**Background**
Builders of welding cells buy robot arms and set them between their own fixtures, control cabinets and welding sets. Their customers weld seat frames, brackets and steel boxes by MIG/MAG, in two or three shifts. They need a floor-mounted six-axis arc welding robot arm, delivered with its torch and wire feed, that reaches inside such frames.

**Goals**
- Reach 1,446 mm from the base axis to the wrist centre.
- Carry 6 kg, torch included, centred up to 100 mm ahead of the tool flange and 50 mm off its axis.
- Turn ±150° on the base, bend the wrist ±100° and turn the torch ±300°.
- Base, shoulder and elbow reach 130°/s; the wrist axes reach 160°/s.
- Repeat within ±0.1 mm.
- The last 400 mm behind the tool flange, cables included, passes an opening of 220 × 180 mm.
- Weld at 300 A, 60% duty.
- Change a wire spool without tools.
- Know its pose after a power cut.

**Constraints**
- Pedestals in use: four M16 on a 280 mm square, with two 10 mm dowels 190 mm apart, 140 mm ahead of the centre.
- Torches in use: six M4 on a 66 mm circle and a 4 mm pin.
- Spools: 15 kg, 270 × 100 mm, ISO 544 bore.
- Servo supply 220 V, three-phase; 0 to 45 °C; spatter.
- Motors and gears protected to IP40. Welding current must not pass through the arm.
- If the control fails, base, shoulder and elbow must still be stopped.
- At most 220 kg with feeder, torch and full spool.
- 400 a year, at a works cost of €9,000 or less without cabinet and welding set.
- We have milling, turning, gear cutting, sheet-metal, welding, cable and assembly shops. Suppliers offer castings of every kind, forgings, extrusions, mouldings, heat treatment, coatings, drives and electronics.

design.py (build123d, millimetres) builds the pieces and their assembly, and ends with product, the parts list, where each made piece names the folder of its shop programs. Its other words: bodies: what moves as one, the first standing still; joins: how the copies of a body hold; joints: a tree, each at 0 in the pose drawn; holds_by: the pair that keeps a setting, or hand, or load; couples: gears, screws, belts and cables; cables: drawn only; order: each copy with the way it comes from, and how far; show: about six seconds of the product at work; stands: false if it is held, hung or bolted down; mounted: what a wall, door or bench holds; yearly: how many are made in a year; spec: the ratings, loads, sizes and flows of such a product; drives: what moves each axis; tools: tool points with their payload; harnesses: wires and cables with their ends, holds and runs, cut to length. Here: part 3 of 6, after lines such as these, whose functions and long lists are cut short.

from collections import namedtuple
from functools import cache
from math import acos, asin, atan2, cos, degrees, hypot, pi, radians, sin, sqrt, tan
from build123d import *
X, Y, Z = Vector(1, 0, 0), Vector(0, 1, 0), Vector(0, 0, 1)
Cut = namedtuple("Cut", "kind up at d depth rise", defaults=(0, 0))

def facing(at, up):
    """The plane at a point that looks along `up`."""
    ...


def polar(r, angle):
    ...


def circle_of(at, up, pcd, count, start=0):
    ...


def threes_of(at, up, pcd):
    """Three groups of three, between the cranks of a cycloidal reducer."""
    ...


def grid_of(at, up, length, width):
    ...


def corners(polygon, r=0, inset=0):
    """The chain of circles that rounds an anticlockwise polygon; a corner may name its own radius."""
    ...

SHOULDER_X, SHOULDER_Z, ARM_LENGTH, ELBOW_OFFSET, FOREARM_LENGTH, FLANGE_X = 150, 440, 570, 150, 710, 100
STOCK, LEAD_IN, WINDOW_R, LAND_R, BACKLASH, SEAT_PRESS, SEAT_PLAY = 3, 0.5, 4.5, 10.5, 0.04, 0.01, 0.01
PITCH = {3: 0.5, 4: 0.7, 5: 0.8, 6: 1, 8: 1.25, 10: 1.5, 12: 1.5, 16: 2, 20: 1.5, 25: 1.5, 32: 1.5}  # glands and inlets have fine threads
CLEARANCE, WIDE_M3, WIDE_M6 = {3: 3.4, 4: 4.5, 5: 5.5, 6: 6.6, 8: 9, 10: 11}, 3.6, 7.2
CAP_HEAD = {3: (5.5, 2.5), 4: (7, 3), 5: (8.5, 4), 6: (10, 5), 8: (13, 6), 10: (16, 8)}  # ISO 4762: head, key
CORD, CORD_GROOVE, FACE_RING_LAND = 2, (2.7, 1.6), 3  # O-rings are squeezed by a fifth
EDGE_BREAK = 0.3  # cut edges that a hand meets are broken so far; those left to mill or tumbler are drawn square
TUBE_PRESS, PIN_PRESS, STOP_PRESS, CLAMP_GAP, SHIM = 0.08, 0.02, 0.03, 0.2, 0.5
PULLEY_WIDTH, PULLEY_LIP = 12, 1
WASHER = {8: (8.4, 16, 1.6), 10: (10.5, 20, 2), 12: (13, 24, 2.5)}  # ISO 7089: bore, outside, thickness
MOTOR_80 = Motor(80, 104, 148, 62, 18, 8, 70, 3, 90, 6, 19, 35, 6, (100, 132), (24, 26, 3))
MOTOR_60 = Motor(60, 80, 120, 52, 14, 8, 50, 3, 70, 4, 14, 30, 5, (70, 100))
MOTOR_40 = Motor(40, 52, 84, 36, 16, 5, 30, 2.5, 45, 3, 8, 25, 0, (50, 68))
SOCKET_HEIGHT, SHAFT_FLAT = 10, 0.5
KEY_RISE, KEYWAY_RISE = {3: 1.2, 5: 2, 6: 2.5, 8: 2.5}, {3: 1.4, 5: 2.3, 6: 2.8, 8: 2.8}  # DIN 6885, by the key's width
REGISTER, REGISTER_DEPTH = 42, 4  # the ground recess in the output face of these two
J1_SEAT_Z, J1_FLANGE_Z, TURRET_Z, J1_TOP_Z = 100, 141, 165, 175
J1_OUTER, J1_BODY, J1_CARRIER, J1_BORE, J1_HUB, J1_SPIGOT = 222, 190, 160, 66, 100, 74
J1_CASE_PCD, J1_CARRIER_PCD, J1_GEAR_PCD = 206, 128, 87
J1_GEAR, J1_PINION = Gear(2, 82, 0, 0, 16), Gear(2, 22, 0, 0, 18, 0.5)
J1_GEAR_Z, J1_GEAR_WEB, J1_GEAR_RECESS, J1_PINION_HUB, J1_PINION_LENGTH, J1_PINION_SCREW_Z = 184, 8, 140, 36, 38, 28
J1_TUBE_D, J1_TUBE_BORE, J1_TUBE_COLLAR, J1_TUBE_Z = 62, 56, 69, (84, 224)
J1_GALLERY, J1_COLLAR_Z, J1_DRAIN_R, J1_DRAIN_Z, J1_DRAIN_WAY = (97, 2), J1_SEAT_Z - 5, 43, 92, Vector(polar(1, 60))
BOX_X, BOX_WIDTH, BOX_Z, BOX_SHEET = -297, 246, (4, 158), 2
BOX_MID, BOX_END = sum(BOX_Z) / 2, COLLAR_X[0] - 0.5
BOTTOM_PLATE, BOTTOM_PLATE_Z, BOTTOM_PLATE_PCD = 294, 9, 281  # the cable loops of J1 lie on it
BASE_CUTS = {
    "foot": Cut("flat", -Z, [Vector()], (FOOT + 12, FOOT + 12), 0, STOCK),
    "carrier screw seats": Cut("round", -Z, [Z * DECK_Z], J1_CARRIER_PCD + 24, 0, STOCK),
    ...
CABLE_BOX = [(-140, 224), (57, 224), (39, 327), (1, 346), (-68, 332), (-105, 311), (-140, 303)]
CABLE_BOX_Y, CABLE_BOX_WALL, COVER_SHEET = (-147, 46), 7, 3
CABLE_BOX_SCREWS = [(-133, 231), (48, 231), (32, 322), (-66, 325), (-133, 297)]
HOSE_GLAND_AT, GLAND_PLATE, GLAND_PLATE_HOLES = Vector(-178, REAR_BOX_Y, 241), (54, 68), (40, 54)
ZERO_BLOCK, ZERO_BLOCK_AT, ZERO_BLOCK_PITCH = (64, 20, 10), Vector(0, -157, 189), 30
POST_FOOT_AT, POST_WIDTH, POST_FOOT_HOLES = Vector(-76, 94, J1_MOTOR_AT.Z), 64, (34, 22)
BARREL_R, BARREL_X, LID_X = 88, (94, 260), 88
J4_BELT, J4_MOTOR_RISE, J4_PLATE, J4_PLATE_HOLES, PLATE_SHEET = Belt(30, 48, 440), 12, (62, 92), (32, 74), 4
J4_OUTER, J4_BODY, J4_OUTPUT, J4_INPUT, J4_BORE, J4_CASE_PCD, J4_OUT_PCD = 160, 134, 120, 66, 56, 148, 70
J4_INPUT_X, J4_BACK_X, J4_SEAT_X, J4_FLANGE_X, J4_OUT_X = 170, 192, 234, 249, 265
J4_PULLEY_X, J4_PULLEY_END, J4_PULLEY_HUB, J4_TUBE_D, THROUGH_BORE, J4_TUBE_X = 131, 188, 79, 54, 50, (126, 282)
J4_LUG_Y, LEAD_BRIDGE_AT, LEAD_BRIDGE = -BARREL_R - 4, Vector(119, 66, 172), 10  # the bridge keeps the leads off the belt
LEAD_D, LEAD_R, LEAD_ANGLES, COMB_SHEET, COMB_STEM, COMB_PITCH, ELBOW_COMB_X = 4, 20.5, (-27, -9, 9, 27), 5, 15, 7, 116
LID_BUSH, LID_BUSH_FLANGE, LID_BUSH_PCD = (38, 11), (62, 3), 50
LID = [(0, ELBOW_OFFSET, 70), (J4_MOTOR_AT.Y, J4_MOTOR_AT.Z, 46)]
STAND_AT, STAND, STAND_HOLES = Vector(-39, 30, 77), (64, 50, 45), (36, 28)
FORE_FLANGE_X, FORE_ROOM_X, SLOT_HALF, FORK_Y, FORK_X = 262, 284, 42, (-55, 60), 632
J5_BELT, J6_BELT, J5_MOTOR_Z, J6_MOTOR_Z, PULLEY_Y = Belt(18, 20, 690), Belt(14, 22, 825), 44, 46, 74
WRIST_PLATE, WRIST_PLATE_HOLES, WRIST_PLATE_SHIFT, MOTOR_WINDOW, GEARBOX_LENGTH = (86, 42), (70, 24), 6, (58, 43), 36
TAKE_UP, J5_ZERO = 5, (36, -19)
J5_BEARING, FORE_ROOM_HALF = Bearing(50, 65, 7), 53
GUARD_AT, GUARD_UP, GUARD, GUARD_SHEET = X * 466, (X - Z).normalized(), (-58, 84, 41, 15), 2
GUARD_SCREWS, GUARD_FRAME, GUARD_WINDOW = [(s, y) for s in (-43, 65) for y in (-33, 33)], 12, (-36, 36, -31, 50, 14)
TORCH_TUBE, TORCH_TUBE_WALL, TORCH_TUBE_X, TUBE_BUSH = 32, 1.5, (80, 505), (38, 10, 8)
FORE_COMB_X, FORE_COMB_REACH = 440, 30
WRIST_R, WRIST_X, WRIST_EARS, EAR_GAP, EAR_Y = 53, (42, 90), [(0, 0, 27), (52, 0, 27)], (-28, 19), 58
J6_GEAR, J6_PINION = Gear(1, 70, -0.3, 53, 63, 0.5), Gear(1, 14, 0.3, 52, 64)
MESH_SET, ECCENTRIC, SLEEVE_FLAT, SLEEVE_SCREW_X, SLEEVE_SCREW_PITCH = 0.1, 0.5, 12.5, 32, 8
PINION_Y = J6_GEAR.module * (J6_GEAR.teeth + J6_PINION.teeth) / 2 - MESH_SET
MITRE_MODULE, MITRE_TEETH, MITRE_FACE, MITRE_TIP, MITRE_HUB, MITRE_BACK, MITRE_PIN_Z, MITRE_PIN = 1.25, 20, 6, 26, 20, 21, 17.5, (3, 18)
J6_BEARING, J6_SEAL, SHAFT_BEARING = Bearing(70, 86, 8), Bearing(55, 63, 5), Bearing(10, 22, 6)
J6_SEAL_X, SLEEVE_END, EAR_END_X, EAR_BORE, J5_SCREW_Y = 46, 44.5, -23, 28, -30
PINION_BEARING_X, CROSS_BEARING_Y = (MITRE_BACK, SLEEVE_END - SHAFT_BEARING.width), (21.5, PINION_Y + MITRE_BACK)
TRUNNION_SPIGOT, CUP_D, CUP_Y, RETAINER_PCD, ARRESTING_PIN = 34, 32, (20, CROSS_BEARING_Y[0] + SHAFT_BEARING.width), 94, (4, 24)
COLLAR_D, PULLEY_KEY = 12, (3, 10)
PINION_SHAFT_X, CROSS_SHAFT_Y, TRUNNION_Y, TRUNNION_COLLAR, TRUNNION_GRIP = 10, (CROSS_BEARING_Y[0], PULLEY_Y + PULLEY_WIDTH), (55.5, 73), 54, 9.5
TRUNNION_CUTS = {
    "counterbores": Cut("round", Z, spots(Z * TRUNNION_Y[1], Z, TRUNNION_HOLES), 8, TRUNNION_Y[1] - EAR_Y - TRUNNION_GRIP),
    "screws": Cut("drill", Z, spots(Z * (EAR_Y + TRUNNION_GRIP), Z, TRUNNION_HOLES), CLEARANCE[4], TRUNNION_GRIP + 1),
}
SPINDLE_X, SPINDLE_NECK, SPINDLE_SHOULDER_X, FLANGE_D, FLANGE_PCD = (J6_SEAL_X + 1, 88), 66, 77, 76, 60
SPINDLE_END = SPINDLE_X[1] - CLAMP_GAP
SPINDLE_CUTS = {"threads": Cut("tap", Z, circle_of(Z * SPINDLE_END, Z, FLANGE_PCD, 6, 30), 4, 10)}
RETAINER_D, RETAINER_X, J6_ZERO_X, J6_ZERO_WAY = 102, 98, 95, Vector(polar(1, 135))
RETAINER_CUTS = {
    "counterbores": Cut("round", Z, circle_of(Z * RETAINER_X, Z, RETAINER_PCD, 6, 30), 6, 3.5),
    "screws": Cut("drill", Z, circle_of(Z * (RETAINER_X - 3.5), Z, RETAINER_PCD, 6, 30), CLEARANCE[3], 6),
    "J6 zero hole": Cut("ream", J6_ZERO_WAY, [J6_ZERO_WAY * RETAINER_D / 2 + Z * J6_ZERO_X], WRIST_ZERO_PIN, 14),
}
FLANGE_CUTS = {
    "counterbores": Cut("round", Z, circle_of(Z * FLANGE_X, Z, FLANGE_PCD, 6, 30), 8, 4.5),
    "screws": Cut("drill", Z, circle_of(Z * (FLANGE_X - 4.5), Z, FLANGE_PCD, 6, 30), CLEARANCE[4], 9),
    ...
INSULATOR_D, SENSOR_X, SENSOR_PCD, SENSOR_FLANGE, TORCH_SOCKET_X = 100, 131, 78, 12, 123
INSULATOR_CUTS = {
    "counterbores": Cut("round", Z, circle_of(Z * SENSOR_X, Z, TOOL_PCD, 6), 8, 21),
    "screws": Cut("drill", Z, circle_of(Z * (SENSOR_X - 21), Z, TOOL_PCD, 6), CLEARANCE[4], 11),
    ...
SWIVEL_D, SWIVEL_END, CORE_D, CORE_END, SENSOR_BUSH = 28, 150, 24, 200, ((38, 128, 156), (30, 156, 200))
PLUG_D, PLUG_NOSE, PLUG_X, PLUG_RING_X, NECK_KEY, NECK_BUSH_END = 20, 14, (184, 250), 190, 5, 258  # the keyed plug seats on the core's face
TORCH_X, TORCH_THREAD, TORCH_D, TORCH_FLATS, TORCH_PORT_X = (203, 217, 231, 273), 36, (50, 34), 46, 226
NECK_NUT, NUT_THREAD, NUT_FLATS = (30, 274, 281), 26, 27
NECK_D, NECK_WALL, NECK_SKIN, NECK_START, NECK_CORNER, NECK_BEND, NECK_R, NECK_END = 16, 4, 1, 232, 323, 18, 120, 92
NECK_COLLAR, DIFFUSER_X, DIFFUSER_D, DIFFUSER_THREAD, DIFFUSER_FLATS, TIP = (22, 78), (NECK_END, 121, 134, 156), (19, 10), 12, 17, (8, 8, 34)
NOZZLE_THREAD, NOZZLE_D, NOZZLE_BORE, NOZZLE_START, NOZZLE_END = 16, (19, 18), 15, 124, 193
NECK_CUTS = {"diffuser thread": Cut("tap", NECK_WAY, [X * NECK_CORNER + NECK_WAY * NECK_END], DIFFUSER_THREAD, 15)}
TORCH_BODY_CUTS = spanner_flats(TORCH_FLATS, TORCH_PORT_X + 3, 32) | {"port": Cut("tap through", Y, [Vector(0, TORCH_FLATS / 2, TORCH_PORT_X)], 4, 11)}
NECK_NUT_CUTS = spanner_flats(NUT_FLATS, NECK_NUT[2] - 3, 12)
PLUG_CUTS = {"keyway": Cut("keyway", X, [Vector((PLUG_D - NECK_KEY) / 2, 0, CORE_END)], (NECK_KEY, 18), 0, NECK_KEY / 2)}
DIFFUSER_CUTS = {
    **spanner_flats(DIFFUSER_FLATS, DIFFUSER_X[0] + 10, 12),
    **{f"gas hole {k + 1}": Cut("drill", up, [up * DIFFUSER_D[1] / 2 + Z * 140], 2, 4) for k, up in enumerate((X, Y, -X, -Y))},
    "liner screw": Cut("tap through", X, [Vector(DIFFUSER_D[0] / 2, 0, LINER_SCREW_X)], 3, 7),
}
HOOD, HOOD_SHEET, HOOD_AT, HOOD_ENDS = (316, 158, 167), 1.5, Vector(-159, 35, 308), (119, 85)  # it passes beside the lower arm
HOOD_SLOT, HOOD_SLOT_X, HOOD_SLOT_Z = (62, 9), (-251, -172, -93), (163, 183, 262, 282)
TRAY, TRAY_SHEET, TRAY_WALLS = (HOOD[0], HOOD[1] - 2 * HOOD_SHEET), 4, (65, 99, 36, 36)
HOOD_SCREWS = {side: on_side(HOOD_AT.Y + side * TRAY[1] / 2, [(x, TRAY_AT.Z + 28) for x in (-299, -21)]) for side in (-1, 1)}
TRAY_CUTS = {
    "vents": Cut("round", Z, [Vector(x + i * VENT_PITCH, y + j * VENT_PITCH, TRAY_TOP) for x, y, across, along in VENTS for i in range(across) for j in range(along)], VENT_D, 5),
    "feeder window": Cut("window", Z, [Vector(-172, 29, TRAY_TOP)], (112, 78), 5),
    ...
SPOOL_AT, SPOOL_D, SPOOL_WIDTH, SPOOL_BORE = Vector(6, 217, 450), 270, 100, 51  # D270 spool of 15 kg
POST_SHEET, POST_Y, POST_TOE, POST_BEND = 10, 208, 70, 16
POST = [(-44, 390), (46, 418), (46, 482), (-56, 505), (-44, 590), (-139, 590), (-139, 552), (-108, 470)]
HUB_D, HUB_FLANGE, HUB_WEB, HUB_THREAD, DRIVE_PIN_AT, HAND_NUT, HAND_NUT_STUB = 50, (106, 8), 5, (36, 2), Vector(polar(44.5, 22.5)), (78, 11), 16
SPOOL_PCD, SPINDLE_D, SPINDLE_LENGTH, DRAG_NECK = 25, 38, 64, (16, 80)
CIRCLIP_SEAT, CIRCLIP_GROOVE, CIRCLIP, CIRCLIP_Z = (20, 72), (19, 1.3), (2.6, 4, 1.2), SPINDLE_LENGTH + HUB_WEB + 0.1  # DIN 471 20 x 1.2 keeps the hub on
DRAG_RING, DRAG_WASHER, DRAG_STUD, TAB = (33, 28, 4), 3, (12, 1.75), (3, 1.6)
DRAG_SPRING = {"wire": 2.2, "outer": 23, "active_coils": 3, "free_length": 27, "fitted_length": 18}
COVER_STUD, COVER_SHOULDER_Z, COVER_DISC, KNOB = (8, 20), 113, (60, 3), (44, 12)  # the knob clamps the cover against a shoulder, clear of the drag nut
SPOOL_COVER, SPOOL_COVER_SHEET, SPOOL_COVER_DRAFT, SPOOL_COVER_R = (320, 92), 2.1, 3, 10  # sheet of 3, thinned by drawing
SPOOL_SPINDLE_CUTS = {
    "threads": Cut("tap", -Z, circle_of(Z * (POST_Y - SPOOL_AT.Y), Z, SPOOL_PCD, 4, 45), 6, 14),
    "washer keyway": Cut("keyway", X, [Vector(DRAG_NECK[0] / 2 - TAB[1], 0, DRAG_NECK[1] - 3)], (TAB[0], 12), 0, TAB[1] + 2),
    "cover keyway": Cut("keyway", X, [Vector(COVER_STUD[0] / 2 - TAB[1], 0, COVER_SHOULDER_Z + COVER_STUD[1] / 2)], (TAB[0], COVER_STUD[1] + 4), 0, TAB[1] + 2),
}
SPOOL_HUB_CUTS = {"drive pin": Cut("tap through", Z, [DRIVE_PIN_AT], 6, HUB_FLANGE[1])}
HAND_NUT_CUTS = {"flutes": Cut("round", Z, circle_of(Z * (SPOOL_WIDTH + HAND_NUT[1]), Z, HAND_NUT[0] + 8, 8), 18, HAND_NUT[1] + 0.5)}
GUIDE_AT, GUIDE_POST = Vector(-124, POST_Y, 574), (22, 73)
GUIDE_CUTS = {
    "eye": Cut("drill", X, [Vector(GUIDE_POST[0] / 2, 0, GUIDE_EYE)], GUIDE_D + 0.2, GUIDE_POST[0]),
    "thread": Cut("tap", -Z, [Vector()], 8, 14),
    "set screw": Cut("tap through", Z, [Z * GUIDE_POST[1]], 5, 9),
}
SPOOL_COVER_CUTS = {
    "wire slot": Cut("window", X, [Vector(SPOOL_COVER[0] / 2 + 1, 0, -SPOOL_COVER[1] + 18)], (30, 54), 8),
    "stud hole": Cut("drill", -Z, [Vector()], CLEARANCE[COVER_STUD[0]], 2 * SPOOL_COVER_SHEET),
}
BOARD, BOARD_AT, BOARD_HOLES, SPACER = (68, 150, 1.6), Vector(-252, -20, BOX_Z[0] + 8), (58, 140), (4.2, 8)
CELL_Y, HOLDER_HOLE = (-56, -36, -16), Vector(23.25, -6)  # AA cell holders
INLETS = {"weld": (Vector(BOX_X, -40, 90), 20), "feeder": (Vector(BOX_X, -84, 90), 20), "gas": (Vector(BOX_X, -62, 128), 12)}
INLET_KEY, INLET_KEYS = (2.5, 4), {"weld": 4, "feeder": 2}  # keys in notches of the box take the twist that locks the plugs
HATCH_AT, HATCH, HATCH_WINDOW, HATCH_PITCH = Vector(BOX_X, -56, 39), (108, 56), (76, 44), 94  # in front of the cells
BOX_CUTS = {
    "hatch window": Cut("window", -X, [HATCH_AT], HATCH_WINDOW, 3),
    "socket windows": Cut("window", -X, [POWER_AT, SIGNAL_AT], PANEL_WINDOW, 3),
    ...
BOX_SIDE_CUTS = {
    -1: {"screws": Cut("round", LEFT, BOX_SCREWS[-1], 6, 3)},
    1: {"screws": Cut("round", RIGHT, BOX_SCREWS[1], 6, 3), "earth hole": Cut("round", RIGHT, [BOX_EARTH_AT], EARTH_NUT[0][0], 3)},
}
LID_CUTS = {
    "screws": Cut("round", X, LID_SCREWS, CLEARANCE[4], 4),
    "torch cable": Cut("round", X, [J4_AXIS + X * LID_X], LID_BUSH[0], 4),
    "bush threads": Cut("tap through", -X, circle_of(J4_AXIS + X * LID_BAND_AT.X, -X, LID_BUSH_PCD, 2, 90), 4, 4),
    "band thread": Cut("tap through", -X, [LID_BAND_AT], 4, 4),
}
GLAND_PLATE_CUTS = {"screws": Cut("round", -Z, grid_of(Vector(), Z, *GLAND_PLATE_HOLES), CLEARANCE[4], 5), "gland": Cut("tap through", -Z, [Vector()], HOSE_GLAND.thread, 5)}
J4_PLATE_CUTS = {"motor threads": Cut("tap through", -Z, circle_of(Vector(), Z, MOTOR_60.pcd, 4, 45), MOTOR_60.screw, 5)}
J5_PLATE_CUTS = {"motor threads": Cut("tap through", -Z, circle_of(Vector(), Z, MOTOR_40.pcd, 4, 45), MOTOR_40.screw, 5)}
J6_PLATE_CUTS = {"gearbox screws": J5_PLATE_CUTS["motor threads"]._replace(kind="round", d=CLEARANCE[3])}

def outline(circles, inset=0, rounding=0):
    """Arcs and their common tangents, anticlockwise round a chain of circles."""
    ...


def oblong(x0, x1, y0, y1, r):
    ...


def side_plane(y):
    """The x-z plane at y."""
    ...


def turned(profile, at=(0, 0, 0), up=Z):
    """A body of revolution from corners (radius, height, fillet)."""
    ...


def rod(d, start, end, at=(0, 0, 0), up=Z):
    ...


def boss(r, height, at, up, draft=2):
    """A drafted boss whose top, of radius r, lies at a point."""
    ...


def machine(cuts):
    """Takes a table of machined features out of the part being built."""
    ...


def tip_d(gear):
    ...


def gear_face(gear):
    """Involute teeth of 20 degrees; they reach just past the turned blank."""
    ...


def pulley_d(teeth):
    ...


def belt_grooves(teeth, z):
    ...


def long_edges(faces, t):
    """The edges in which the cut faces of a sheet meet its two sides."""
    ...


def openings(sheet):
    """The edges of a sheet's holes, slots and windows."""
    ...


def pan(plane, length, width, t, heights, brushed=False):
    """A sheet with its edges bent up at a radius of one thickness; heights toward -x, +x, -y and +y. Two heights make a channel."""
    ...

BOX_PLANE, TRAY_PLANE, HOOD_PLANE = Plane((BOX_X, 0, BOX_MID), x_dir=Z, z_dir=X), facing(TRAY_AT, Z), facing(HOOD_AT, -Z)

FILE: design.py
def make_connector_box():
    with BuildPart() as box:
        add(pan(BOX_PLANE, BOX_Z[1] - BOX_Z[0], BOX_WIDTH, BOX_SHEET, [BOX_END - BOX_X] * 2))
        machine(BOX_CUTS)
        for name, keys in INLET_KEYS.items():
            at, d = INLETS[name]
            with BuildSketch(facing(at, X)), PolarLocations(d / 2, keys):
                Rectangle(2 * (INLET_KEY[0] + CLAMP_GAP), INLET_KEY[1] + CLAMP_GAP)
            extrude(amount=BOX_SHEET, mode=Mode.SUBTRACT)
    return box.part


def box_side(side):
    """The plate that is welded into one end of the channel."""
    with BuildPart() as plate:
        with BuildSketch(side_plane(side * BOX_WIDTH / 2)) as blank:
            with Locations((BOX_X + BOX_SHEET, BOX_MID)):
                Rectangle(BOX_END - BOX_X - BOX_SHEET, BOX_Z[1] - BOX_Z[0] - 2 * BOX_SHEET, align=(Align.MIN, Align.CENTER))
            fillet(blank.vertices().group_by(Axis.X)[0], BOX_SHEET)
        extrude(amount=side * BOX_SHEET)
        machine(BOX_SIDE_CUTS[side])
    return plate.part


def make_right_box_side():
    return box_side(-1)


def make_left_box_side():
    return box_side(1)


def make_feeder_tray(brushed=True):
    threads = {name: cut for name, cut in TRAY_CUTS.items() if cut.kind == "tap through"}
    with BuildPart() as tray:
        add(pan(TRAY_PLANE, *TRAY, TRAY_SHEET, TRAY_WALLS, brushed))
        machine({name: cut for name, cut in TRAY_CUTS.items() if name not in threads})
        if brushed:
            chamfer(openings(tray), EDGE_BREAK)
        machine(threads)
    return tray.part


def make_feeder_hood(brushed=True):
    with BuildPart() as hood:
        add(pan(HOOD_PLANE, *HOOD[:2], HOOD_SHEET, [*HOOD_ENDS, HOOD[2], HOOD[2]], brushed))
        with BuildSketch(side_plane(HOOD_AT.Y)):
            with Locations(*[(x, z) for x in HOOD_SLOT_X for z in HOOD_SLOT_Z]):
                SlotOverall(*HOOD_SLOT)
            with Locations(*[(at.X, at.Z) for at in HOOD_SCREWS[1]]):
                Circle(CLEARANCE[5] / 2)
        extrude(amount=HOOD[1], both=True, mode=Mode.SUBTRACT)
        if brushed:
            chamfer(openings(hood), EDGE_BREAK)
    return hood.part


def make_spool_post(brushed=True):
    outer, x, floor = POST_BEND + POST_SHEET, POST_FOOT_AT.X, POST_FOOT_AT.Z
    with BuildPart() as post:
        with BuildSketch(Plane.YZ.offset(x)):
            with Locations((POST_Y - outer, floor + outer)):
                Circle(outer)
                Circle(POST_BEND, mode=Mode.SUBTRACT)
                Rectangle(outer, outer, align=(Align.MIN, Align.MAX), mode=Mode.INTERSECT)
            with Locations((POST_TOE, floor)):
                Rectangle(POST_Y - outer - POST_TOE, POST_SHEET, align=Align.MIN)
        extrude(amount=POST_WIDTH / 2, both=True)
        with BuildSketch(side_plane(POST_Y)) as upright:
            Polygon((x - POST_WIDTH / 2, floor + outer), (x + POST_WIDTH / 2, floor + outer), *POST, align=None)
            fillet(upright.vertices().sort_by(Axis.Y)[2:], 8)
        extrude(amount=POST_SHEET)
        if brushed:
            cut_faces = [face for face in post.faces() if len(long_edges([face], POST_SHEET)) < len(face.edges())]
            chamfer(long_edges(cut_faces, POST_SHEET), EDGE_BREAK)
        with BuildSketch(side_plane(POST_Y)):
            with Locations((SPOOL_AT.X, SPOOL_AT.Z)), PolarLocations(SPOOL_PCD / 2, 4, 45):
                Circle(WIDE_M6 / 2)
            with Locations((GUIDE_AT.X, GUIDE_AT.Z)):
                Circle(CLEARANCE[8] / 2)
        extrude(amount=POST_SHEET, mode=Mode.SUBTRACT)
        with Locations(*grid_of(POST_FOOT_AT + Z * POST_SHEET, Z, *POST_FOOT_HOLES)):
            Hole(CLEARANCE[8] / 2, POST_SHEET)
    return post.part


def make_turret_cover():
    with BuildPart() as cover:
        with BuildSketch(side_plane(CABLE_BOX_Y[0])):
            add(Face(outline(corners(CABLE_BOX, 5))))
            with Locations(*CABLE_BOX_SCREWS):
                Circle(CLEARANCE[4] / 2, mode=Mode.SUBTRACT)
        extrude(amount=COVER_SHEET)
    return cover.part


def make_gland_plate():
    with BuildPart() as plate:
        with BuildSketch():
            RectangleRounded(*GLAND_PLATE, 5)
        extrude(amount=PLATE_SHEET)
        machine(GLAND_PLATE_CUTS)
    return plate.part


def make_bottom_plate():
    with BuildPart() as plate:
        with BuildSketch():
            Circle(BOTTOM_PLATE / 2)
            with PolarLocations(BOTTOM_PLATE_PCD / 2, 4, 45):
                Circle(CLEARANCE[4] / 2, mode=Mode.SUBTRACT)
        extrude(amount=BOX_SHEET)
    return plate.part


def make_battery_hatch():
    with BuildPart() as hatch:
        with BuildSketch():
            RectangleRounded(*HATCH, 5)
            with PolarLocations(HATCH_PITCH / 2, 2):
                Circle(CLEARANCE[4] / 2, mode=Mode.SUBTRACT)
        extrude(amount=BOX_SHEET)
    return hatch.part


def make_belt_lid():
    with BuildPart() as lid:
        with BuildSketch(Plane.YZ.offset(LID_X)):
            add(Face(outline(LID)))
        extrude(amount=-COVER_SHEET)
        machine(LID_CUTS)
    return lid.part


def make_motor_guard():
    low, high, half, corner = GUARD
    minor = TORCH_TUBE / 2 + CLAMP_GAP
    major, end, flank = minor * sqrt(2) + GUARD_SHEET / 2, 0.78 * minor, 1.85 * minor
    with BuildPart() as guard:
        with BuildSketch():
            add(Face(outline(oblong(low, high, -half, half, corner))))
            with Locations((GUARD_SHEET / 2, 0)):
                add(Face(outline([(major - end, 0, end), (0, minor - flank, flank), (end - major, 0, end), (0, flank - minor, flank)])), mode=Mode.SUBTRACT)
            with Locations(*GUARD_SCREWS):
                Circle(CLEARANCE[5] / 2, mode=Mode.SUBTRACT)
        extrude(amount=GUARD_SHEET)
    return guard.part


def lead_comb(reach):
    """The cables snap in from the inside, where the torch tube then shuts them in."""
    with BuildPart() as comb:
        with BuildSketch():
            SlotArc(Edge.make_circle(LEAD_R + 0.5, start_angle=LEAD_ANGLES[0] - 6, end_angle=LEAD_ANGLES[-1] + 6), 8)
            with Locations((LEAD_R, 0)):
                Rectangle(reach + 5 - LEAD_R, COMB_STEM, align=(Align.MIN, Align.CENTER))
            with Locations(*[Rot(0, 0, angle) * Pos(LEAD_R, 0) for angle in LEAD_ANGLES]):
                Circle(LEAD_D / 2 - 0.05, mode=Mode.SUBTRACT)
                Rectangle(6, 0.8 * LEAD_D, align=(Align.MAX, Align.CENTER), mode=Mode.SUBTRACT)
            with Locations((reach, 0)), GridLocations(0, COMB_PITCH, 1, 2):
                Circle(WIDE_M3 / 2, mode=Mode.SUBTRACT)
        extrude(amount=COMB_SHEET)
    return comb.part


def make_elbow_comb():
    return lead_comb(LEAD_BRIDGE_AT.Y)


def make_forearm_comb():
    return lead_comb(FORE_COMB_REACH)


def tension_plate(motor, size, slots, shift, cuts):
    """A motor's plate: it slides in its slots until the belt is taut."""
    with BuildPart() as plate:
        with BuildSketch():
            with Locations((shift, 0)):
                RectangleRounded(*size, 5)
                with GridLocations(*slots, 2, 2):
                    SlotCenterToCenter(TAKE_UP, CLEARANCE[4], mode=Mode.SUBTRACT)
            Circle(motor.pilot / 2 + 0.15, mode=Mode.SUBTRACT)
        extrude(amount=PLATE_SHEET)
        machine(cuts)
    return plate.part


def make_j4_plate():
    return tension_plate(MOTOR_60, J4_PLATE, J4_PLATE_HOLES, 0, J4_PLATE_CUTS)


def make_j5_plate():
    return tension_plate(MOTOR_40, WRIST_PLATE, WRIST_PLATE_HOLES, -WRIST_PLATE_SHIFT, J5_PLATE_CUTS)


def make_j6_plate():
    return tension_plate(MOTOR_40, WRIST_PLATE, WRIST_PLATE_HOLES, WRIST_PLATE_SHIFT, J6_PLATE_CUTS)


# ---- Bar, plastics and the board

ZERO_BLOCK_CUTS = {"screws": Cut("drill", -Z, circle_of(Vector(), Z, ZERO_BLOCK_PITCH, 2), CLEARANCE[5], ZERO_BLOCK[2] + 1)}
STAND_CUTS = {"screws": Cut("drill", -Z, grid_of(Vector(), Z, *STAND_HOLES), WIDE_M6, STAND[2] + 1)}


def drilled_block(size, cuts):
    with BuildPart() as block:
        Box(*size, align=(Align.CENTER, Align.CENTER, Align.MIN))
        machine(cuts)
    return block.part


def make_zero_block():
    return drilled_block(ZERO_BLOCK, ZERO_BLOCK_CUTS)


def make_feeder_stand():
    return drilled_block(STAND, STAND_CUTS)


def spool_cover_form(wall, depth):
    """The inside of the spool cover, or with a wall its outside; the floor lies on z = 0."""
    slope = tan(radians(SPOOL_COVER_DRAFT))
    r = SPOOL_COVER[0] / 2 - SPOOL_COVER_SHEET - SPOOL_COVER[1] * slope + wall
    return turned([(0, -depth), (r + depth * slope, -depth), (r - wall * slope, wall, SPOOL_COVER_R + wall), (0, wall)])


def make_spool_cover():
    with BuildPart() as cover:
        add(spool_cover_form(SPOOL_COVER_SHEET, SPOOL_COVER[1]))
        add(spool_cover_form(0, SPOOL_COVER[1] + 1), mode=Mode.SUBTRACT)
        machine(SPOOL_COVER_CUTS)
    return cover.part


def tab_washer(outer, shaft, t):
    """A washer whose tab lies in a keyway of the spool's spindle."""
    with BuildPart() as washer:
        with BuildSketch():
            Circle(outer / 2)
            Circle(shaft / 2 + CLAMP_GAP, mode=Mode.SUBTRACT)
            with Locations((shaft / 2 - TAB[1] + CLAMP_GAP, 0)):
                Rectangle(2 * TAB[1], TAB[0] - CLAMP_GAP, align=(Align.MIN, Align.CENTER))
        extrude(amount=t)
    return washer.part


def make_drag_washer():
    return tab_washer(DRAG_RING[0], DRAG_NECK[0], DRAG_WASHER)


def make_cover_seat():
    return tab_washer(COVER_DISC[0], COVER_STUD[0], COVER_DISC[1])

def make_battery_board():
    with BuildPart() as board:
        with BuildSketch():
            Rectangle(*BOARD[:2])
            with GridLocations(*BOARD_HOLES, 2, 2):
                Circle(1.6, mode=Mode.SUBTRACT)
            with Locations(*[Y * y + HOLDER_HOLE * side for y in CELL_Y for side in (-1, 1)]):
                Circle(1.3, mode=Mode.SUBTRACT)
        extrude(amount=BOARD[2])
    return board.part


# ---- Turned pieces: the outside and the bore as corners (diameter, z), z rising

Turning = namedtuple("Turning", "outside bore threads", defaults=((), ()))


def steps(start, *lengths, chamfer=LEAD_IN):
    """Corners of cylinders (diameter, end) in a row, chamfered at both ends; a bore takes a negative chamfer."""
    points = [p for (d, end), begin in zip(lengths, (start, *(end for _, end in lengths))) for p in ((d, begin), (d, end))]
    points = [(d, z - 2 * LEAD_IN * (0 < after - d < 0.1)) for (d, z), (after, _) in zip(points, points[1:] + points[-1:])]  # a ramp leads onto a press fit
    (d0, z0), (d1, z1) = points[0], points[-1]
    return [(d0 - 2 * chamfer, z0), (d0, z0 + abs(chamfer)), *points[1:-1], (d1, z1 - abs(chamfer)), (d1 - 2 * chamfer, z1)]


def bore_steps(start, *lengths):
    return steps(start, *lengths, chamfer=-LEAD_IN)


def thread(male, d, pitch, start, end):
    return {"male": male, "d": d, "pitch": pitch, "from": [0, 0, start], "to": [0, 0, end]}


JOURNAL = SHAFT_BEARING.bore
HUB_SEAT, RING_SEAT, PILOT_SEAT, SPINDLE_SEAT = JOURNAL - 0.02, JOURNAL + SEAT_PRESS / 2, JOURNAL - SEAT_PLAY, J6_BEARING.bore + SEAT_PRESS
J1_TUBE = Turning(steps(J1_TUBE_Z[0], (J1_TUBE_D + TUBE_PRESS, J1_COLLAR_Z), (J1_TUBE_COLLAR, J1_SEAT_Z - J1_GALLERY[1]), (J1_TUBE_D, J1_TUBE_Z[1]), chamfer=1), bore_steps(J1_TUBE_Z[0], (J1_TUBE_BORE, J1_TUBE_Z[1])))
J4_TUBE = Turning(  # both mouths are flared for the leads
    steps(J4_TUBE_X[0], (J4_TUBE_D + TUBE_PRESS, J4_TUBE_X[1]), chamfer=0.3),
    [(THROUGH_BORE + 2, J4_TUBE_X[0]), (THROUGH_BORE, J4_TUBE_X[0] + 6), (THROUGH_BORE, J4_TUBE_X[1] - 6), (THROUGH_BORE + 2, J4_TUBE_X[1])])
TORCH_WAY, LID_FACE_X = TORCH_TUBE - 2 * TORCH_TUBE_WALL, LID_X - COVER_SHEET
TORCH_DUCT = Turning([(TORCH_TUBE, x) for x in TORCH_TUBE_X], [(TORCH_WAY + 2, TORCH_TUBE_X[0]), (TORCH_WAY, TORCH_TUBE_X[0] + 8), (TORCH_WAY, TORCH_TUBE_X[1])])
FRONT_BUSH = Turning(
    steps(-TUBE_BUSH[1], TUBE_BUSH[::2]), [*bore_steps(-TUBE_BUSH[1], (TORCH_TUBE + 0.2, 0), (TORCH_WAY, 2))[:-1], (TORCH_WAY + 5, TUBE_BUSH[2])])
REAR_BUSH = Turning(  # the torch tube turns in it
    steps(-COVER_SHEET, (LID_BUSH[0] - 0.3, 0), LID_BUSH_FLANGE, LID_BUSH),
    [*bore_steps(-COVER_SHEET, (TORCH_TUBE + 0.4, LID_FACE_X - TORCH_TUBE_X[0] + 2), (TORCH_WAY, LID_BUSH[1] - 2.5))[:-1], (TORCH_WAY + 4, LID_BUSH[1])])
CENTRE_GEAR = Turning(steps(0, (tip_d(J1_GEAR), J1_GEAR.end)), bore_steps(0, (J1_SPIGOT, J1_GEAR_WEB), (J1_GEAR_RECESS, J1_GEAR.end)))
CENTRING_RING = Turning(steps(0, (REGISTER - 0.02, 2 * REGISTER_DEPTH - 0.5)), bore_steps(0, (REGISTER - 8, 2 * REGISTER_DEPTH - 0.5)))
PINION = Turning(steps(0, (tip_d(J1_PINION), J1_PINION.end), (J1_PINION_HUB, J1_PINION_LENGTH)), bore_steps(0, (MOTOR_80.shaft, J1_PINION_LENGTH)))
J4_PULLEY = Turning(
    steps(J4_PULLEY_X, (pulley_d(J4_BELT.driven), J4_PULLEY_X + PULLEY_WIDTH), (J4_INPUT + 4, J4_PULLEY_X + PULLEY_WIDTH + 6), (J4_PULLEY_HUB, J4_PULLEY_END)),
    bore_steps(J4_PULLEY_X, (J4_BORE + 2, J4_INPUT_X), (J4_INPUT, J4_PULLEY_END)))
TRUNNION = Turning(
    steps(TRUNNION_Y[0], (TRUNNION_SPIGOT - 0.03, EAR_Y), (J5_BEARING.bore + SEAT_PRESS, FORK_Y[1] + J5_BEARING.width), (TRUNNION_COLLAR, TRUNNION_Y[1])),
    bore_steps(TRUNNION_Y[0], (MITRE_TIP + 1, CROSS_BEARING_Y[1] - 3), (SHAFT_BEARING.outer - SEAT_PRESS, CROSS_BEARING_Y[1] + SHAFT_BEARING.width + SHIM), (COLLAR_D + 4, TRUNNION_Y[1])))
CROSS_SHAFT = Turning(  # its end slides by hand into the bearing of the cup
    steps(CROSS_SHAFT_Y[0], (PILOT_SEAT, CUP_Y[1] + 3), (RING_SEAT, CROSS_BEARING_Y[1] + SHAFT_BEARING.width), (COLLAR_D, PULLEY_Y), (HUB_SEAT, CROSS_SHAFT_Y[1])))
PINION_SHAFT = Turning(steps(PINION_SHAFT_X, (RING_SEAT, SLEEVE_END), (COLLAR_D, J6_PINION.start), (tip_d(J6_PINION), J6_PINION.end)))
ECCENTRIC_SLEEVE, BEARING_CUP = Turning(steps(MITRE_BACK, (EAR_BORE - 0.03, SLEEVE_END))), Turning(steps(CUP_Y[0], (CUP_D - 0.03, CUP_Y[1])))
BEARING_SPACER = Turning(
    steps(PINION_BEARING_X[0] + SHAFT_BEARING.width, (COLLAR_D, PINION_BEARING_X[1]), chamfer=0.2),
    [(JOURNAL + 0.1, PINION_BEARING_X[0] + SHAFT_BEARING.width), (JOURNAL + 0.1, PINION_BEARING_X[1])])
SPINDLE = Turning(
    steps(SPINDLE_X[0], (J6_SEAL.bore, J6_GEAR.start), (tip_d(J6_GEAR), J6_GEAR.end), (SPINDLE_NECK, SPINDLE_SHOULDER_X), (FLANGE_D, WRIST_X[1] - J6_BEARING.width), (SPINDLE_SEAT, SPINDLE_END)),
    bore_steps(SPINDLE_X[0], (THROUGH_BORE, SPINDLE_END)))
RETAINER = Turning(steps(WRIST_X[1], (RETAINER_D, RETAINER_X)), bore_steps(WRIST_X[1], (FLANGE_D + 4, WRIST_X[1] + 2), (FLANGE_D + 1, RETAINER_X)))
TOOL_FLANGE = Turning(steps(SPINDLE_X[1], (J6_BEARING.bore - 0.03, WRIST_X[1]), (FLANGE_D - 0.05, FLANGE_X)), bore_steps(SPINDLE_X[1], (THROUGH_BORE, FLANGE_X)))
INSULATOR = Turning(steps(RETAINER_X + 0.5, (INSULATOR_D, SENSOR_X), chamfer=1.5), bore_steps(RETAINER_X + 0.5, (FLANGE_D, FLANGE_X), (THROUGH_BORE, SENSOR_X)))
TORCH_BORE = NUT_THREAD - 1.5
TORCH_BODY = Turning(
    [(TORCH_THREAD - 2, TORCH_X[0]), (TORCH_THREAD, TORCH_X[0] + 1), (TORCH_THREAD, TORCH_X[1] - 4), (TORCH_THREAD - 3, TORCH_X[1] - 4), (TORCH_THREAD - 3, TORCH_X[1]),
     (TORCH_D[0], TORCH_X[1]), (TORCH_D[0], TORCH_X[2]), (TORCH_D[1], TORCH_X[3])],
    [(TORCH_BORE, TORCH_X[0]), (TORCH_BORE, NECK_BUSH_END - 3), (NUT_THREAD, NECK_BUSH_END - 3), (NUT_THREAD, TORCH_X[3])],
    [thread(True, TORCH_THREAD, 1.5, TORCH_X[0], TORCH_X[1] - 3), thread(False, NUT_THREAD, 1.5, TORCH_X[3], NECK_BUSH_END - 3)])
NECK_LOCK = Turning(
    steps(NECK_BUSH_END, (NUT_THREAD, NECK_NUT[1] - 4), (NUT_THREAD - 2.3, NECK_NUT[1]), NECK_NUT[::2], chamfer=1),
    [(NECK_D + 2 * NECK_SKIN + 0.5, z) for z in (NECK_BUSH_END, NECK_NUT[2])], [thread(True, NUT_THREAD, 1.5, NECK_BUSH_END, NECK_NUT[1] - 3)])
NECK_PLUG = Turning(
    steps(PLUG_X[0], (PLUG_NOSE - 0.04, PLUG_RING_X - CORD_GROOVE[0] / 2), (PLUG_NOSE - 2 * CORD_GROOVE[1], PLUG_RING_X + CORD_GROOVE[0] / 2), (PLUG_NOSE - 0.04, CORE_END), (PLUG_D, PLUG_X[1])),
    [(7, PLUG_X[0]), (7, NECK_START), (NECK_D + 0.25, NECK_START), (NECK_D + 0.25, PLUG_X[1])])
NECK_BUSH = Turning(steps(PLUG_X[1], (TORCH_BORE - 0.1, NECK_BUSH_END)), [(NECK_D + 0.25, z) for z in (PLUG_X[1], NECK_BUSH_END)])
NECK_SLEEVE = Turning(steps(NECK_COLLAR[1], (NECK_COLLAR[0], NECK_END - CLAMP_GAP), chamfer=1), [(NECK_D + 0.25, z) for z in (NECK_COLLAR[1], NECK_END - CLAMP_GAP)])
DIFFUSER = Turning(  # its shoulder seats on the end of the neck
    steps(NECK_END - 12, (DIFFUSER_THREAD, NECK_END - 3.5), (DIFFUSER_THREAD - 2.3, NECK_END), (DIFFUSER_D[0], DIFFUSER_X[1]), (DIFFUSER_THREAD - 2, DIFFUSER_X[1] + 3),
          (DIFFUSER_THREAD, DIFFUSER_X[2]), (DIFFUSER_D[1], DIFFUSER_X[3])),
    [(5, NECK_END - 12), (5, DIFFUSER_X[3] - 10), (6, DIFFUSER_X[3] - 10), (6, DIFFUSER_X[3])],
    [thread(True, DIFFUSER_THREAD, PITCH[DIFFUSER_THREAD], NECK_END - 12, NECK_END - 2.5), thread(True, DIFFUSER_THREAD, 1, DIFFUSER_X[2], DIFFUSER_X[1] + 2),
     thread(False, 6, 1, DIFFUSER_X[3], DIFFUSER_X[3] - 10)])
NOZZLE_INSULATOR = Turning(  # it covers the live diffuser and keeps the nozzle dead
    steps(DIFFUSER_X[0] + 0.5, (NECK_COLLAR[0], NOZZLE_START), (NOZZLE_THREAD - 1.4, NOZZLE_START + 2.5), (NOZZLE_THREAD, DIFFUSER_X[2])),
    [(DIFFUSER_D[0] + 0.25, DIFFUSER_X[0] + 0.5), (DIFFUSER_D[0] + 0.25, DIFFUSER_X[1]), (DIFFUSER_THREAD, DIFFUSER_X[1]), (DIFFUSER_THREAD, DIFFUSER_X[2])],
    [thread(True, NOZZLE_THREAD, 1, DIFFUSER_X[2], NOZZLE_START + 2), thread(False, DIFFUSER_THREAD, 1, DIFFUSER_X[2], DIFFUSER_X[1])])
GAS_NOZZLE = Turning(
    [(NOZZLE_D[0], NOZZLE_START), (NOZZLE_D[0], NOZZLE_END - 30), (NOZZLE_D[1], NOZZLE_END)],
    [(NOZZLE_THREAD, NOZZLE_START), (NOZZLE_THREAD, DIFFUSER_X[2] + 4), (NOZZLE_BORE, DIFFUSER_X[2] + 4), (NOZZLE_BORE, NOZZLE_END)],
    [thread(False, NOZZLE_THREAD, 1, NOZZLE_START, DIFFUSER_X[2] + 2)])
SPOOL_SPINDLE = Turning(
    steps(POST_Y - SPOOL_AT.Y, (SPINDLE_D - 0.2, SPINDLE_LENGTH), (CIRCLIP_SEAT[0], CIRCLIP_Z), (CIRCLIP_GROOVE[0], CIRCLIP_Z + CIRCLIP_GROOVE[1]), CIRCLIP_SEAT,
          DRAG_NECK, (DRAG_STUD[0], COVER_SHOULDER_Z), (COVER_STUD[0], COVER_SHOULDER_Z + COVER_STUD[1]), chamfer=1), (),
    [thread(True, COVER_STUD[0], PITCH[COVER_STUD[0]], COVER_SHOULDER_Z + COVER_STUD[1], COVER_SHOULDER_Z + 2.5), thread(True, *DRAG_STUD, COVER_SHOULDER_Z, DRAG_NECK[1] + 6)])
HUB_END, HUB_THREAD_END = SPOOL_WIDTH - 1, SPOOL_WIDTH - HAND_NUT_STUB - 4
SPOOL_HUB = Turning(
    steps(-HUB_FLANGE[1], (HUB_FLANGE[0], 0), (HUB_D, HUB_END), chamfer=1.5),
    [*bore_steps(-HUB_FLANGE[1], (SPINDLE_D, SPINDLE_LENGTH), (CIRCLIP_SEAT[0] + 2, SPINDLE_LENGTH + HUB_WEB), (HUB_THREAD[0], HUB_END))[:-2], (HUB_THREAD[0], HUB_END)],
    [thread(False, *HUB_THREAD, HUB_END, HUB_THREAD_END)])
SPOOL_NUT = Turning(
    steps(SPOOL_WIDTH - HAND_NUT_STUB, (HUB_THREAD[0], SPOOL_WIDTH - 4), (HUB_THREAD[0] - 3, SPOOL_WIDTH), (HAND_NUT[0], SPOOL_WIDTH + HAND_NUT[1]), chamfer=1),
    bore_steps(SPOOL_WIDTH - HAND_NUT_STUB, (WASHER[DRAG_STUD[0]][1] + 2, SPOOL_WIDTH + HAND_NUT[1])), [thread(True, *HUB_THREAD, SPOOL_WIDTH - HAND_NUT_STUB, SPOOL_WIDTH - 3)])
DRAG_LINING = Turning(*([(d, 0), (d, DRAG_RING[2])] for d in DRAG_RING[:2]))
COVER_KNOB = Turning(steps(0, KNOB, chamfer=1), [(COVER_STUD[0], 0), (COVER_STUD[0], KNOB[1])], [thread(False, COVER_STUD[0], PITCH[COVER_STUD[0]], KNOB[1], 0)])
GUIDE = Turning(steps(0, GUIDE_POST, chamfer=1))

CENTRE_GEAR_CUTS = {"screws": Cut("drill", -Z, circle_of(Vector(), Z, J1_GEAR_PCD, 6), CLEARANCE[5], J1_GEAR_WEB + 1)}
LID_BUSH_CUTS = {"screws": Cut("drill", Z, circle_of(Z * LID_BUSH_FLANGE[1], Z, LID_BUSH_PCD, 2, 90), CLEARANCE[4], LID_BUSH_FLANGE[1] + 1)}
PINION_CUTS = {"set screw": Cut("tap through", X, [Vector(J1_PINION_HUB / 2, 0, J1_PINION_SCREW_Z)], 5, 7)}
J4_PULLEY_CUTS = {f"set screw {k + 1}": Cut("tap through", up, [up * J4_PULLEY_HUB / 2 + Z * (J4_PULLEY_END - 9)], 5, 8) for k, up in enumerate((X, Y))}
PINION_SHAFT_CUTS = {"pin hole": Cut("ream", X, [Vector(JOURNAL / 2, 0, MITRE_PIN_Z)], MITRE_PIN[0] - PIN_PRESS, JOURNAL + 1, 1)}
CROSS_SHAFT_CUTS = {
    "pin hole": PINION_SHAFT_CUTS["pin hole"]._replace(at=[Vector(JOURNAL / 2, 0, PINION_Y + MITRE_PIN_Z)]),
    "keyway": Cut("keyway", -X, [Vector(PULLEY_KEY[0] - KEY_RISE[PULLEY_KEY[0]] - JOURNAL / 2, 0, PULLEY_Y + PULLEY_WIDTH / 2)], PULLEY_KEY, 0, 2),
}
SLEEVE_CUTS = {
    "bearing seat": Cut("seat", Z, [Vector(-ECCENTRIC, 0, SLEEVE_END)], SHAFT_BEARING.outer - SEAT_PRESS, SLEEVE_END - MITRE_BACK + 0.5),
    "flat": Cut("window", X, [Vector(SLEEVE_FLAT, 0, SLEEVE_SCREW_X)], (30, 10), 0, 2),
}
CUP_CUTS = {
    "bearing seat": Cut("seat", Z, [Z * CUP_Y[1]], SHAFT_BEARING.outer - SEAT_PRESS, SHAFT_BEARING.width),
    "relief": Cut("round", Z, [Z * CROSS_BEARING_Y[0]], COLLAR_D + 6, 0.5),
}


def turned_piece(turning, cuts=None, gear=None):
    with BuildPart() as piece:
        with BuildSketch(Plane.XZ):
            bore = turning.bore or [(0, turning.outside[0][1]), (0, turning.outside[-1][1])]
            Polygon(*[(d / 2, z) for d, z in (*turning.outside, *reversed(bore))], align=None)
        revolve(axis=Axis.Z)
        if gear:
            with BuildSketch(Plane.XY.offset(gear.start)):
                Circle(tip_d(gear) / 2 + 2)
                add(gear_face(gear), mode=Mode.SUBTRACT)
            extrude(amount=gear.end - gear.start, mode=Mode.SUBTRACT)
        machine(cuts or {})
    return piece.part


def make_j1_pinion():
    with BuildPart() as pinion:
        add(turned_piece(PINION, PINION_CUTS, J1_PINION))
        with BuildSketch():  # DIN 6885 keyway
            Rectangle(MOTOR_80.shaft / 2 + KEYWAY_RISE[MOTOR_80.key], MOTOR_80.key, align=(Align.MIN, Align.CENTER))
        extrude(amount=J1_PINION_LENGTH, mode=Mode.SUBTRACT)
    return pinion.part


def make_j4_pulley():
    with BuildPart() as pulley:
        add(turned_piece(J4_PULLEY, J4_PULLEY_CUTS))
        extrude(belt_grooves(J4_BELT.driven, J4_PULLEY_X), PULLEY_WIDTH, mode=Mode.SUBTRACT)
    return pulley.part


def neck_tube(d, bore, start, end):
    with BuildPart() as tube:
        with BuildLine(Plane.XZ):
            FilletPolyline((start, 0), (NECK_CORNER, 0), Vector(NECK_CORNER, 0) + polar(end, -NECK_BEND), radius=NECK_R)
        with BuildSketch(Plane.YZ.offset(start)):
            Circle(d / 2)
            Circle(bore / 2, mode=Mode.SUBTRACT)
        sweep()
    return tube.part


def make_torch_neck():
    with BuildPart() as neck:
        add(neck_tube(NECK_D, NECK_D - 2 * NECK_WALL, NECK_START, NECK_END))
        machine(NECK_CUTS)
    return neck.part


def make_j1_tube():
    return turned_piece(J1_TUBE)


def make_j4_tube():
    return turned_piece(J4_TUBE)


def make_torch_tube():
    return turned_piece(TORCH_DUCT)


def make_tube_bush():
    return turned_piece(FRONT_BUSH)


def make_lid_bush():
    return turned_piece(REAR_BUSH, LID_BUSH_CUTS)


def make_centring_ring():
    return turned_piece(CENTRING_RING)


def make_centre_gear():
    return turned_piece(CENTRE_GEAR, CENTRE_GEAR_CUTS, J1_GEAR)


def make_trunnion():
    return turned_piece(TRUNNION, TRUNNION_CUTS)


def make_cross_shaft():
    return turned_piece(CROSS_SHAFT, CROSS_SHAFT_CUTS)


def make_pinion_shaft():
    return turned_piece(PINION_SHAFT, PINION_SHAFT_CUTS, J6_PINION)


def make_bearing_spacer():
    return turned_piece(BEARING_SPACER)


def make_eccentric_sleeve():
    return turned_piece(ECCENTRIC_SLEEVE, SLEEVE_CUTS)


def make_bearing_cup():
    return turned_piece(BEARING_CUP, CUP_CUTS)


def make_spindle_gear():
    return turned_piece(SPINDLE, SPINDLE_CUTS, J6_GEAR)


def make_retainer():
    return turned_piece(RETAINER, RETAINER_CUTS)


def make_tool_flange():
    return turned_piece(TOOL_FLANGE, FLANGE_CUTS)


def make_insulator():
    return turned_piece(INSULATOR, INSULATOR_CUTS)


def make_torch_body():
    return turned_piece(TORCH_BODY, TORCH_BODY_CUTS)


def make_neck_nut():
    return turned_piece(NECK_LOCK, NECK_NUT_CUTS)


def make_neck_plug():
    return turned_piece(NECK_PLUG, PLUG_CUTS)


def make_neck_bush():
    return turned_piece(NECK_BUSH)


def make_neck_collar():
    return turned_piece(NECK_SLEEVE)


def make_diffuser():
    return turned_piece(DIFFUSER, DIFFUSER_CUTS)


def make_nozzle_insulator():
    return turned_piece(NOZZLE_INSULATOR)


def make_gas_nozzle():
    return turned_piece(GAS_NOZZLE)


def make_spool_spindle():
    return turned_piece(SPOOL_SPINDLE, SPOOL_SPINDLE_CUTS)


def make_spool_hub():
    return turned_piece(SPOOL_HUB, SPOOL_HUB_CUTS)


def make_hand_nut():
    return turned_piece(SPOOL_NUT, HAND_NUT_CUTS)


def make_drag_ring():
    return turned_piece(DRAG_LINING)


def make_drag_spring():
    return make_ring(DRAG_SPRING["outer"] - 2 * DRAG_SPRING["wire"], DRAG_SPRING["outer"], DRAG_SPRING["fitted_length"])


def make_cover_knob():
    return turned_piece(COVER_KNOB)


def make_guide_post():
    return turned_piece(GUIDE, GUIDE_CUTS)


# ---- Bought units and standard parts: outer and mounting sizes of their class, without teeth, balls and windings

FIT, GAP, RING_R, RUBBER_PRESS = 0.04, 1, 0.4, 0.3


def tapped(cuts):
    return [{"male": False, "d": c.d, "pitch": PITCH[c.d], "from": at, "to": at - c.up * c.depth} for c in cuts.values() if c.kind.startswith("tap") for at in c.at]


def stack(outside, inside=(), cuts=None, flats=(), ring_groove=None):
    """Coaxial cylinders (diameter, from, to) less their bores, with flats (way, diameter, from, to) and an O-ring groove (diameter, z)."""
    with BuildPart() as unit:
        add([rod(*length) for length in outside])
        for length in inside:
            add(rod(*length), mode=Mode.SUBTRACT)
        for way, d, start, end in flats:
            with Locations(way * (d - SHAFT_FLAT) + Z * (start + end) / 2):
                Box(d, d, end - start, mode=Mode.SUBTRACT)
        if ring_groove:
            with BuildSketch(Plane.XZ), Locations((ring_groove[0] / 2, ring_groove[1])):
                Rectangle(2 * CORD_GROOVE[1], CORD_GROOVE[0])
            revolve(axis=Axis.Z, mode=Mode.SUBTRACT)
        machine(cuts or {})
    return unit.part


@cache
def make_ring(bore, outer, height):
    return stack([(outer, 0, height)], [(bore, 0, height)])


@cache
def make_pin(d, length):
    return turned_piece(Turning(steps(0, (d, length), chamfer=d / 10)))


def shaft_key(shaft, width, length, z):
    """A parallel key that stands out of a shaft toward +x."""
    with BuildPart() as key:
        with BuildSketch(Plane.YZ.offset(shaft / 2 + KEY_RISE[width])), Locations((0, z)):
            SlotOverall(length, width, rotation=90)
        extrude(amount=-width)
    return key.part


def make_circlip():
    r, (back, lug, thickness) = CIRCLIP_GROOVE[0] / 2, CIRCLIP
    with BuildPart() as clip:
        with BuildSketch():
            Circle(r + lug)
            Rectangle(2 * r, 3 * lug, align=(Align.MAX, Align.CENTER), mode=Mode.INTERSECT)
            Circle(r + back)
            Circle(r, mode=Mode.SUBTRACT)
            Rectangle(2 * r, lug, align=(Align.MAX, Align.CENTER), mode=Mode.SUBTRACT)
        extrude(amount=thickness)
    return clip.part


def make_drag_nut():
    with BuildPart() as nut:  # ISO 7040 M12
        with BuildSketch():
            RegularPolygon(9, 6, major_radius=False)
        extrude(amount=10.8)
        add(boss(7.2, 3.6, Z * 14.4, Z, 19))
        Hole(DRAG_STUD[0] / 2)
    return nut.part


def rotor_lengths(m):
    """Shaft, magnet drum, brake disc and encoder disc."""
    return [(m.shaft - FIT / 2, -m.length - m.cap / 2, m.reach), (0.55 * m.frame, -0.66 * m.length, -0.16 * m.length),
            (0.6 * m.frame, -0.84 * m.length, -0.8 * m.length), (0.7 * m.cap_d, -m.length - m.cap / 2, 2 - m.length - m.cap / 2)]


@cache
def make_motor(m):
    with BuildPart() as motor:
        with BuildSketch() as frame:
            Rectangle(m.frame, m.frame)
            Circle(m.corner / 2, mode=Mode.INTERSECT)
            with PolarLocations(m.pcd / 2, 4, 45):
                Circle(CLEARANCE[m.screw] / 2, mode=Mode.SUBTRACT)
        extrude(amount=-m.flange)
        with BuildSketch():
            add(frame.sketch)
            notch = m.pcd / sqrt(2) - CAP_HEAD[m.screw][0] - 2
            with GridLocations(notch + m.frame, notch + m.frame, 2, 2):
                RectangleRounded(m.frame, m.frame, m.screw, mode=Mode.SUBTRACT)
        extrude(amount=-m.length)
        for seam in (0.7 * m.length, 0.96 * m.length):
            with BuildSketch(Plane.XY.offset(-seam)):
                Circle(m.corner)
                Rectangle(m.frame - 2, m.frame - 2, mode=Mode.SUBTRACT)
            extrude(amount=1, mode=Mode.SUBTRACT)
        add(turned([(0, -m.length - m.cap), (m.cap_d / 2, -m.length - m.cap, 3), (m.cap_d / 2, -m.length), (0, -m.length)]))
        add(turned([(0, 0), (m.pilot / 2 - FIT / 2, 0), (m.pilot / 2 - FIT / 2, m.spigot, LEAD_IN), (0, m.spigot)]))
        with Locations(*[(m.frame / 2, 0, -z) for z in m.sockets]):
            Box(2 * SOCKET_HEIGHT, 8 + m.frame / 6, 8 + m.frame / 6)
        if m.lid:  # over the terminals of the brake
            with BuildSketch(Plane.XZ.offset(m.frame / 2 - 1)), Locations((0, m.lid[1] / 2 + 1 - m.length)):
                RectangleRounded(*m.lid[:2], 2)
            extrude(amount=m.lid[2] + 1)
        shaft, *discs = rotor_lengths(m)
        add([rod(m.shaft + FIT, *shaft[1:]), *[rod(d + GAP, start - 0.1, end + 0.1) for d, start, end in discs]], mode=Mode.SUBTRACT)
    return motor.part


@cache
def make_rotor(m):
    with BuildPart() as rotor:
        add(stack(rotor_lengths(m), flats=[] if m.key else [(X, m.shaft, m.reach - 16, m.reach)]))
        if m.key:
            add(shaft_key(m.shaft, m.key, m.reach * 0.7, m.reach * 0.6))
    return rotor.part


def carrier_cuts(c):
    return {"output": Cut("tap", Z, threes_of(Z * c.out, Z, c.out_pcd), c.out_screw, 18)}


def grease_ways(pcd, start, end):
    """The openings beside the cranks, through which grease passes a reducer from face to face."""
    return {"grease ways": Cut("round", Z, circle_of(Z * end, Z, pcd, 3, 60), 7, end - start)}


def make_cycloid_case(c):
    screws = {"flange": Cut("round", -Z, circle_of(Vector(), Z, c.pcd, 16, 11.25), CLEARANCE[c.screw], c.flange)}
    rooms = [(c.carrier + FIT, -c.back, c.front), (c.carrier + 8 + FIT, -FIT, c.front - 8 + FIT)]
    return stack([(c.body - FIT, -c.back, c.front), (c.outer, 0, c.flange)], rooms, screws, ring_groove=(c.body, -c.back / 2))


def make_cycloid_carrier(c):
    rooms = [(c.input + FIT, -c.back, c.out), (c.input + 6 + FIT, c.front - 14 - FIT, c.front - 6 + FIT), (REGISTER, c.out - REGISTER_DEPTH, c.out)]
    return stack([(c.carrier - FIT, GAP - c.back, c.out), (c.carrier + 8, 0, c.front - 8)], rooms, carrier_cuts(c) | grease_ways(c.input + 4, -c.back, c.front))


def make_cycloid_input(c, m):
    start, end = m.spigot + 3 - c.motor_gap, m.reach + 1 - c.motor_gap
    with BuildPart() as gear:
        add(stack([(c.input, start, c.front - 6), (c.input + 6, c.front - 14, c.front - 6)], [(m.shaft, start, end)]))
        with BuildSketch(Plane.XY.offset(start)):
            Rectangle(m.shaft / 2 + KEYWAY_RISE[m.key], m.key, align=(Align.MIN, Align.CENTER))
        extrude(amount=end - start, mode=Mode.SUBTRACT)
    return gear.part


J1_CARRIER_CUTS = {"output": Cut("tap", -Z, BASE_CUTS["carrier screws"].at, 10, 18)}
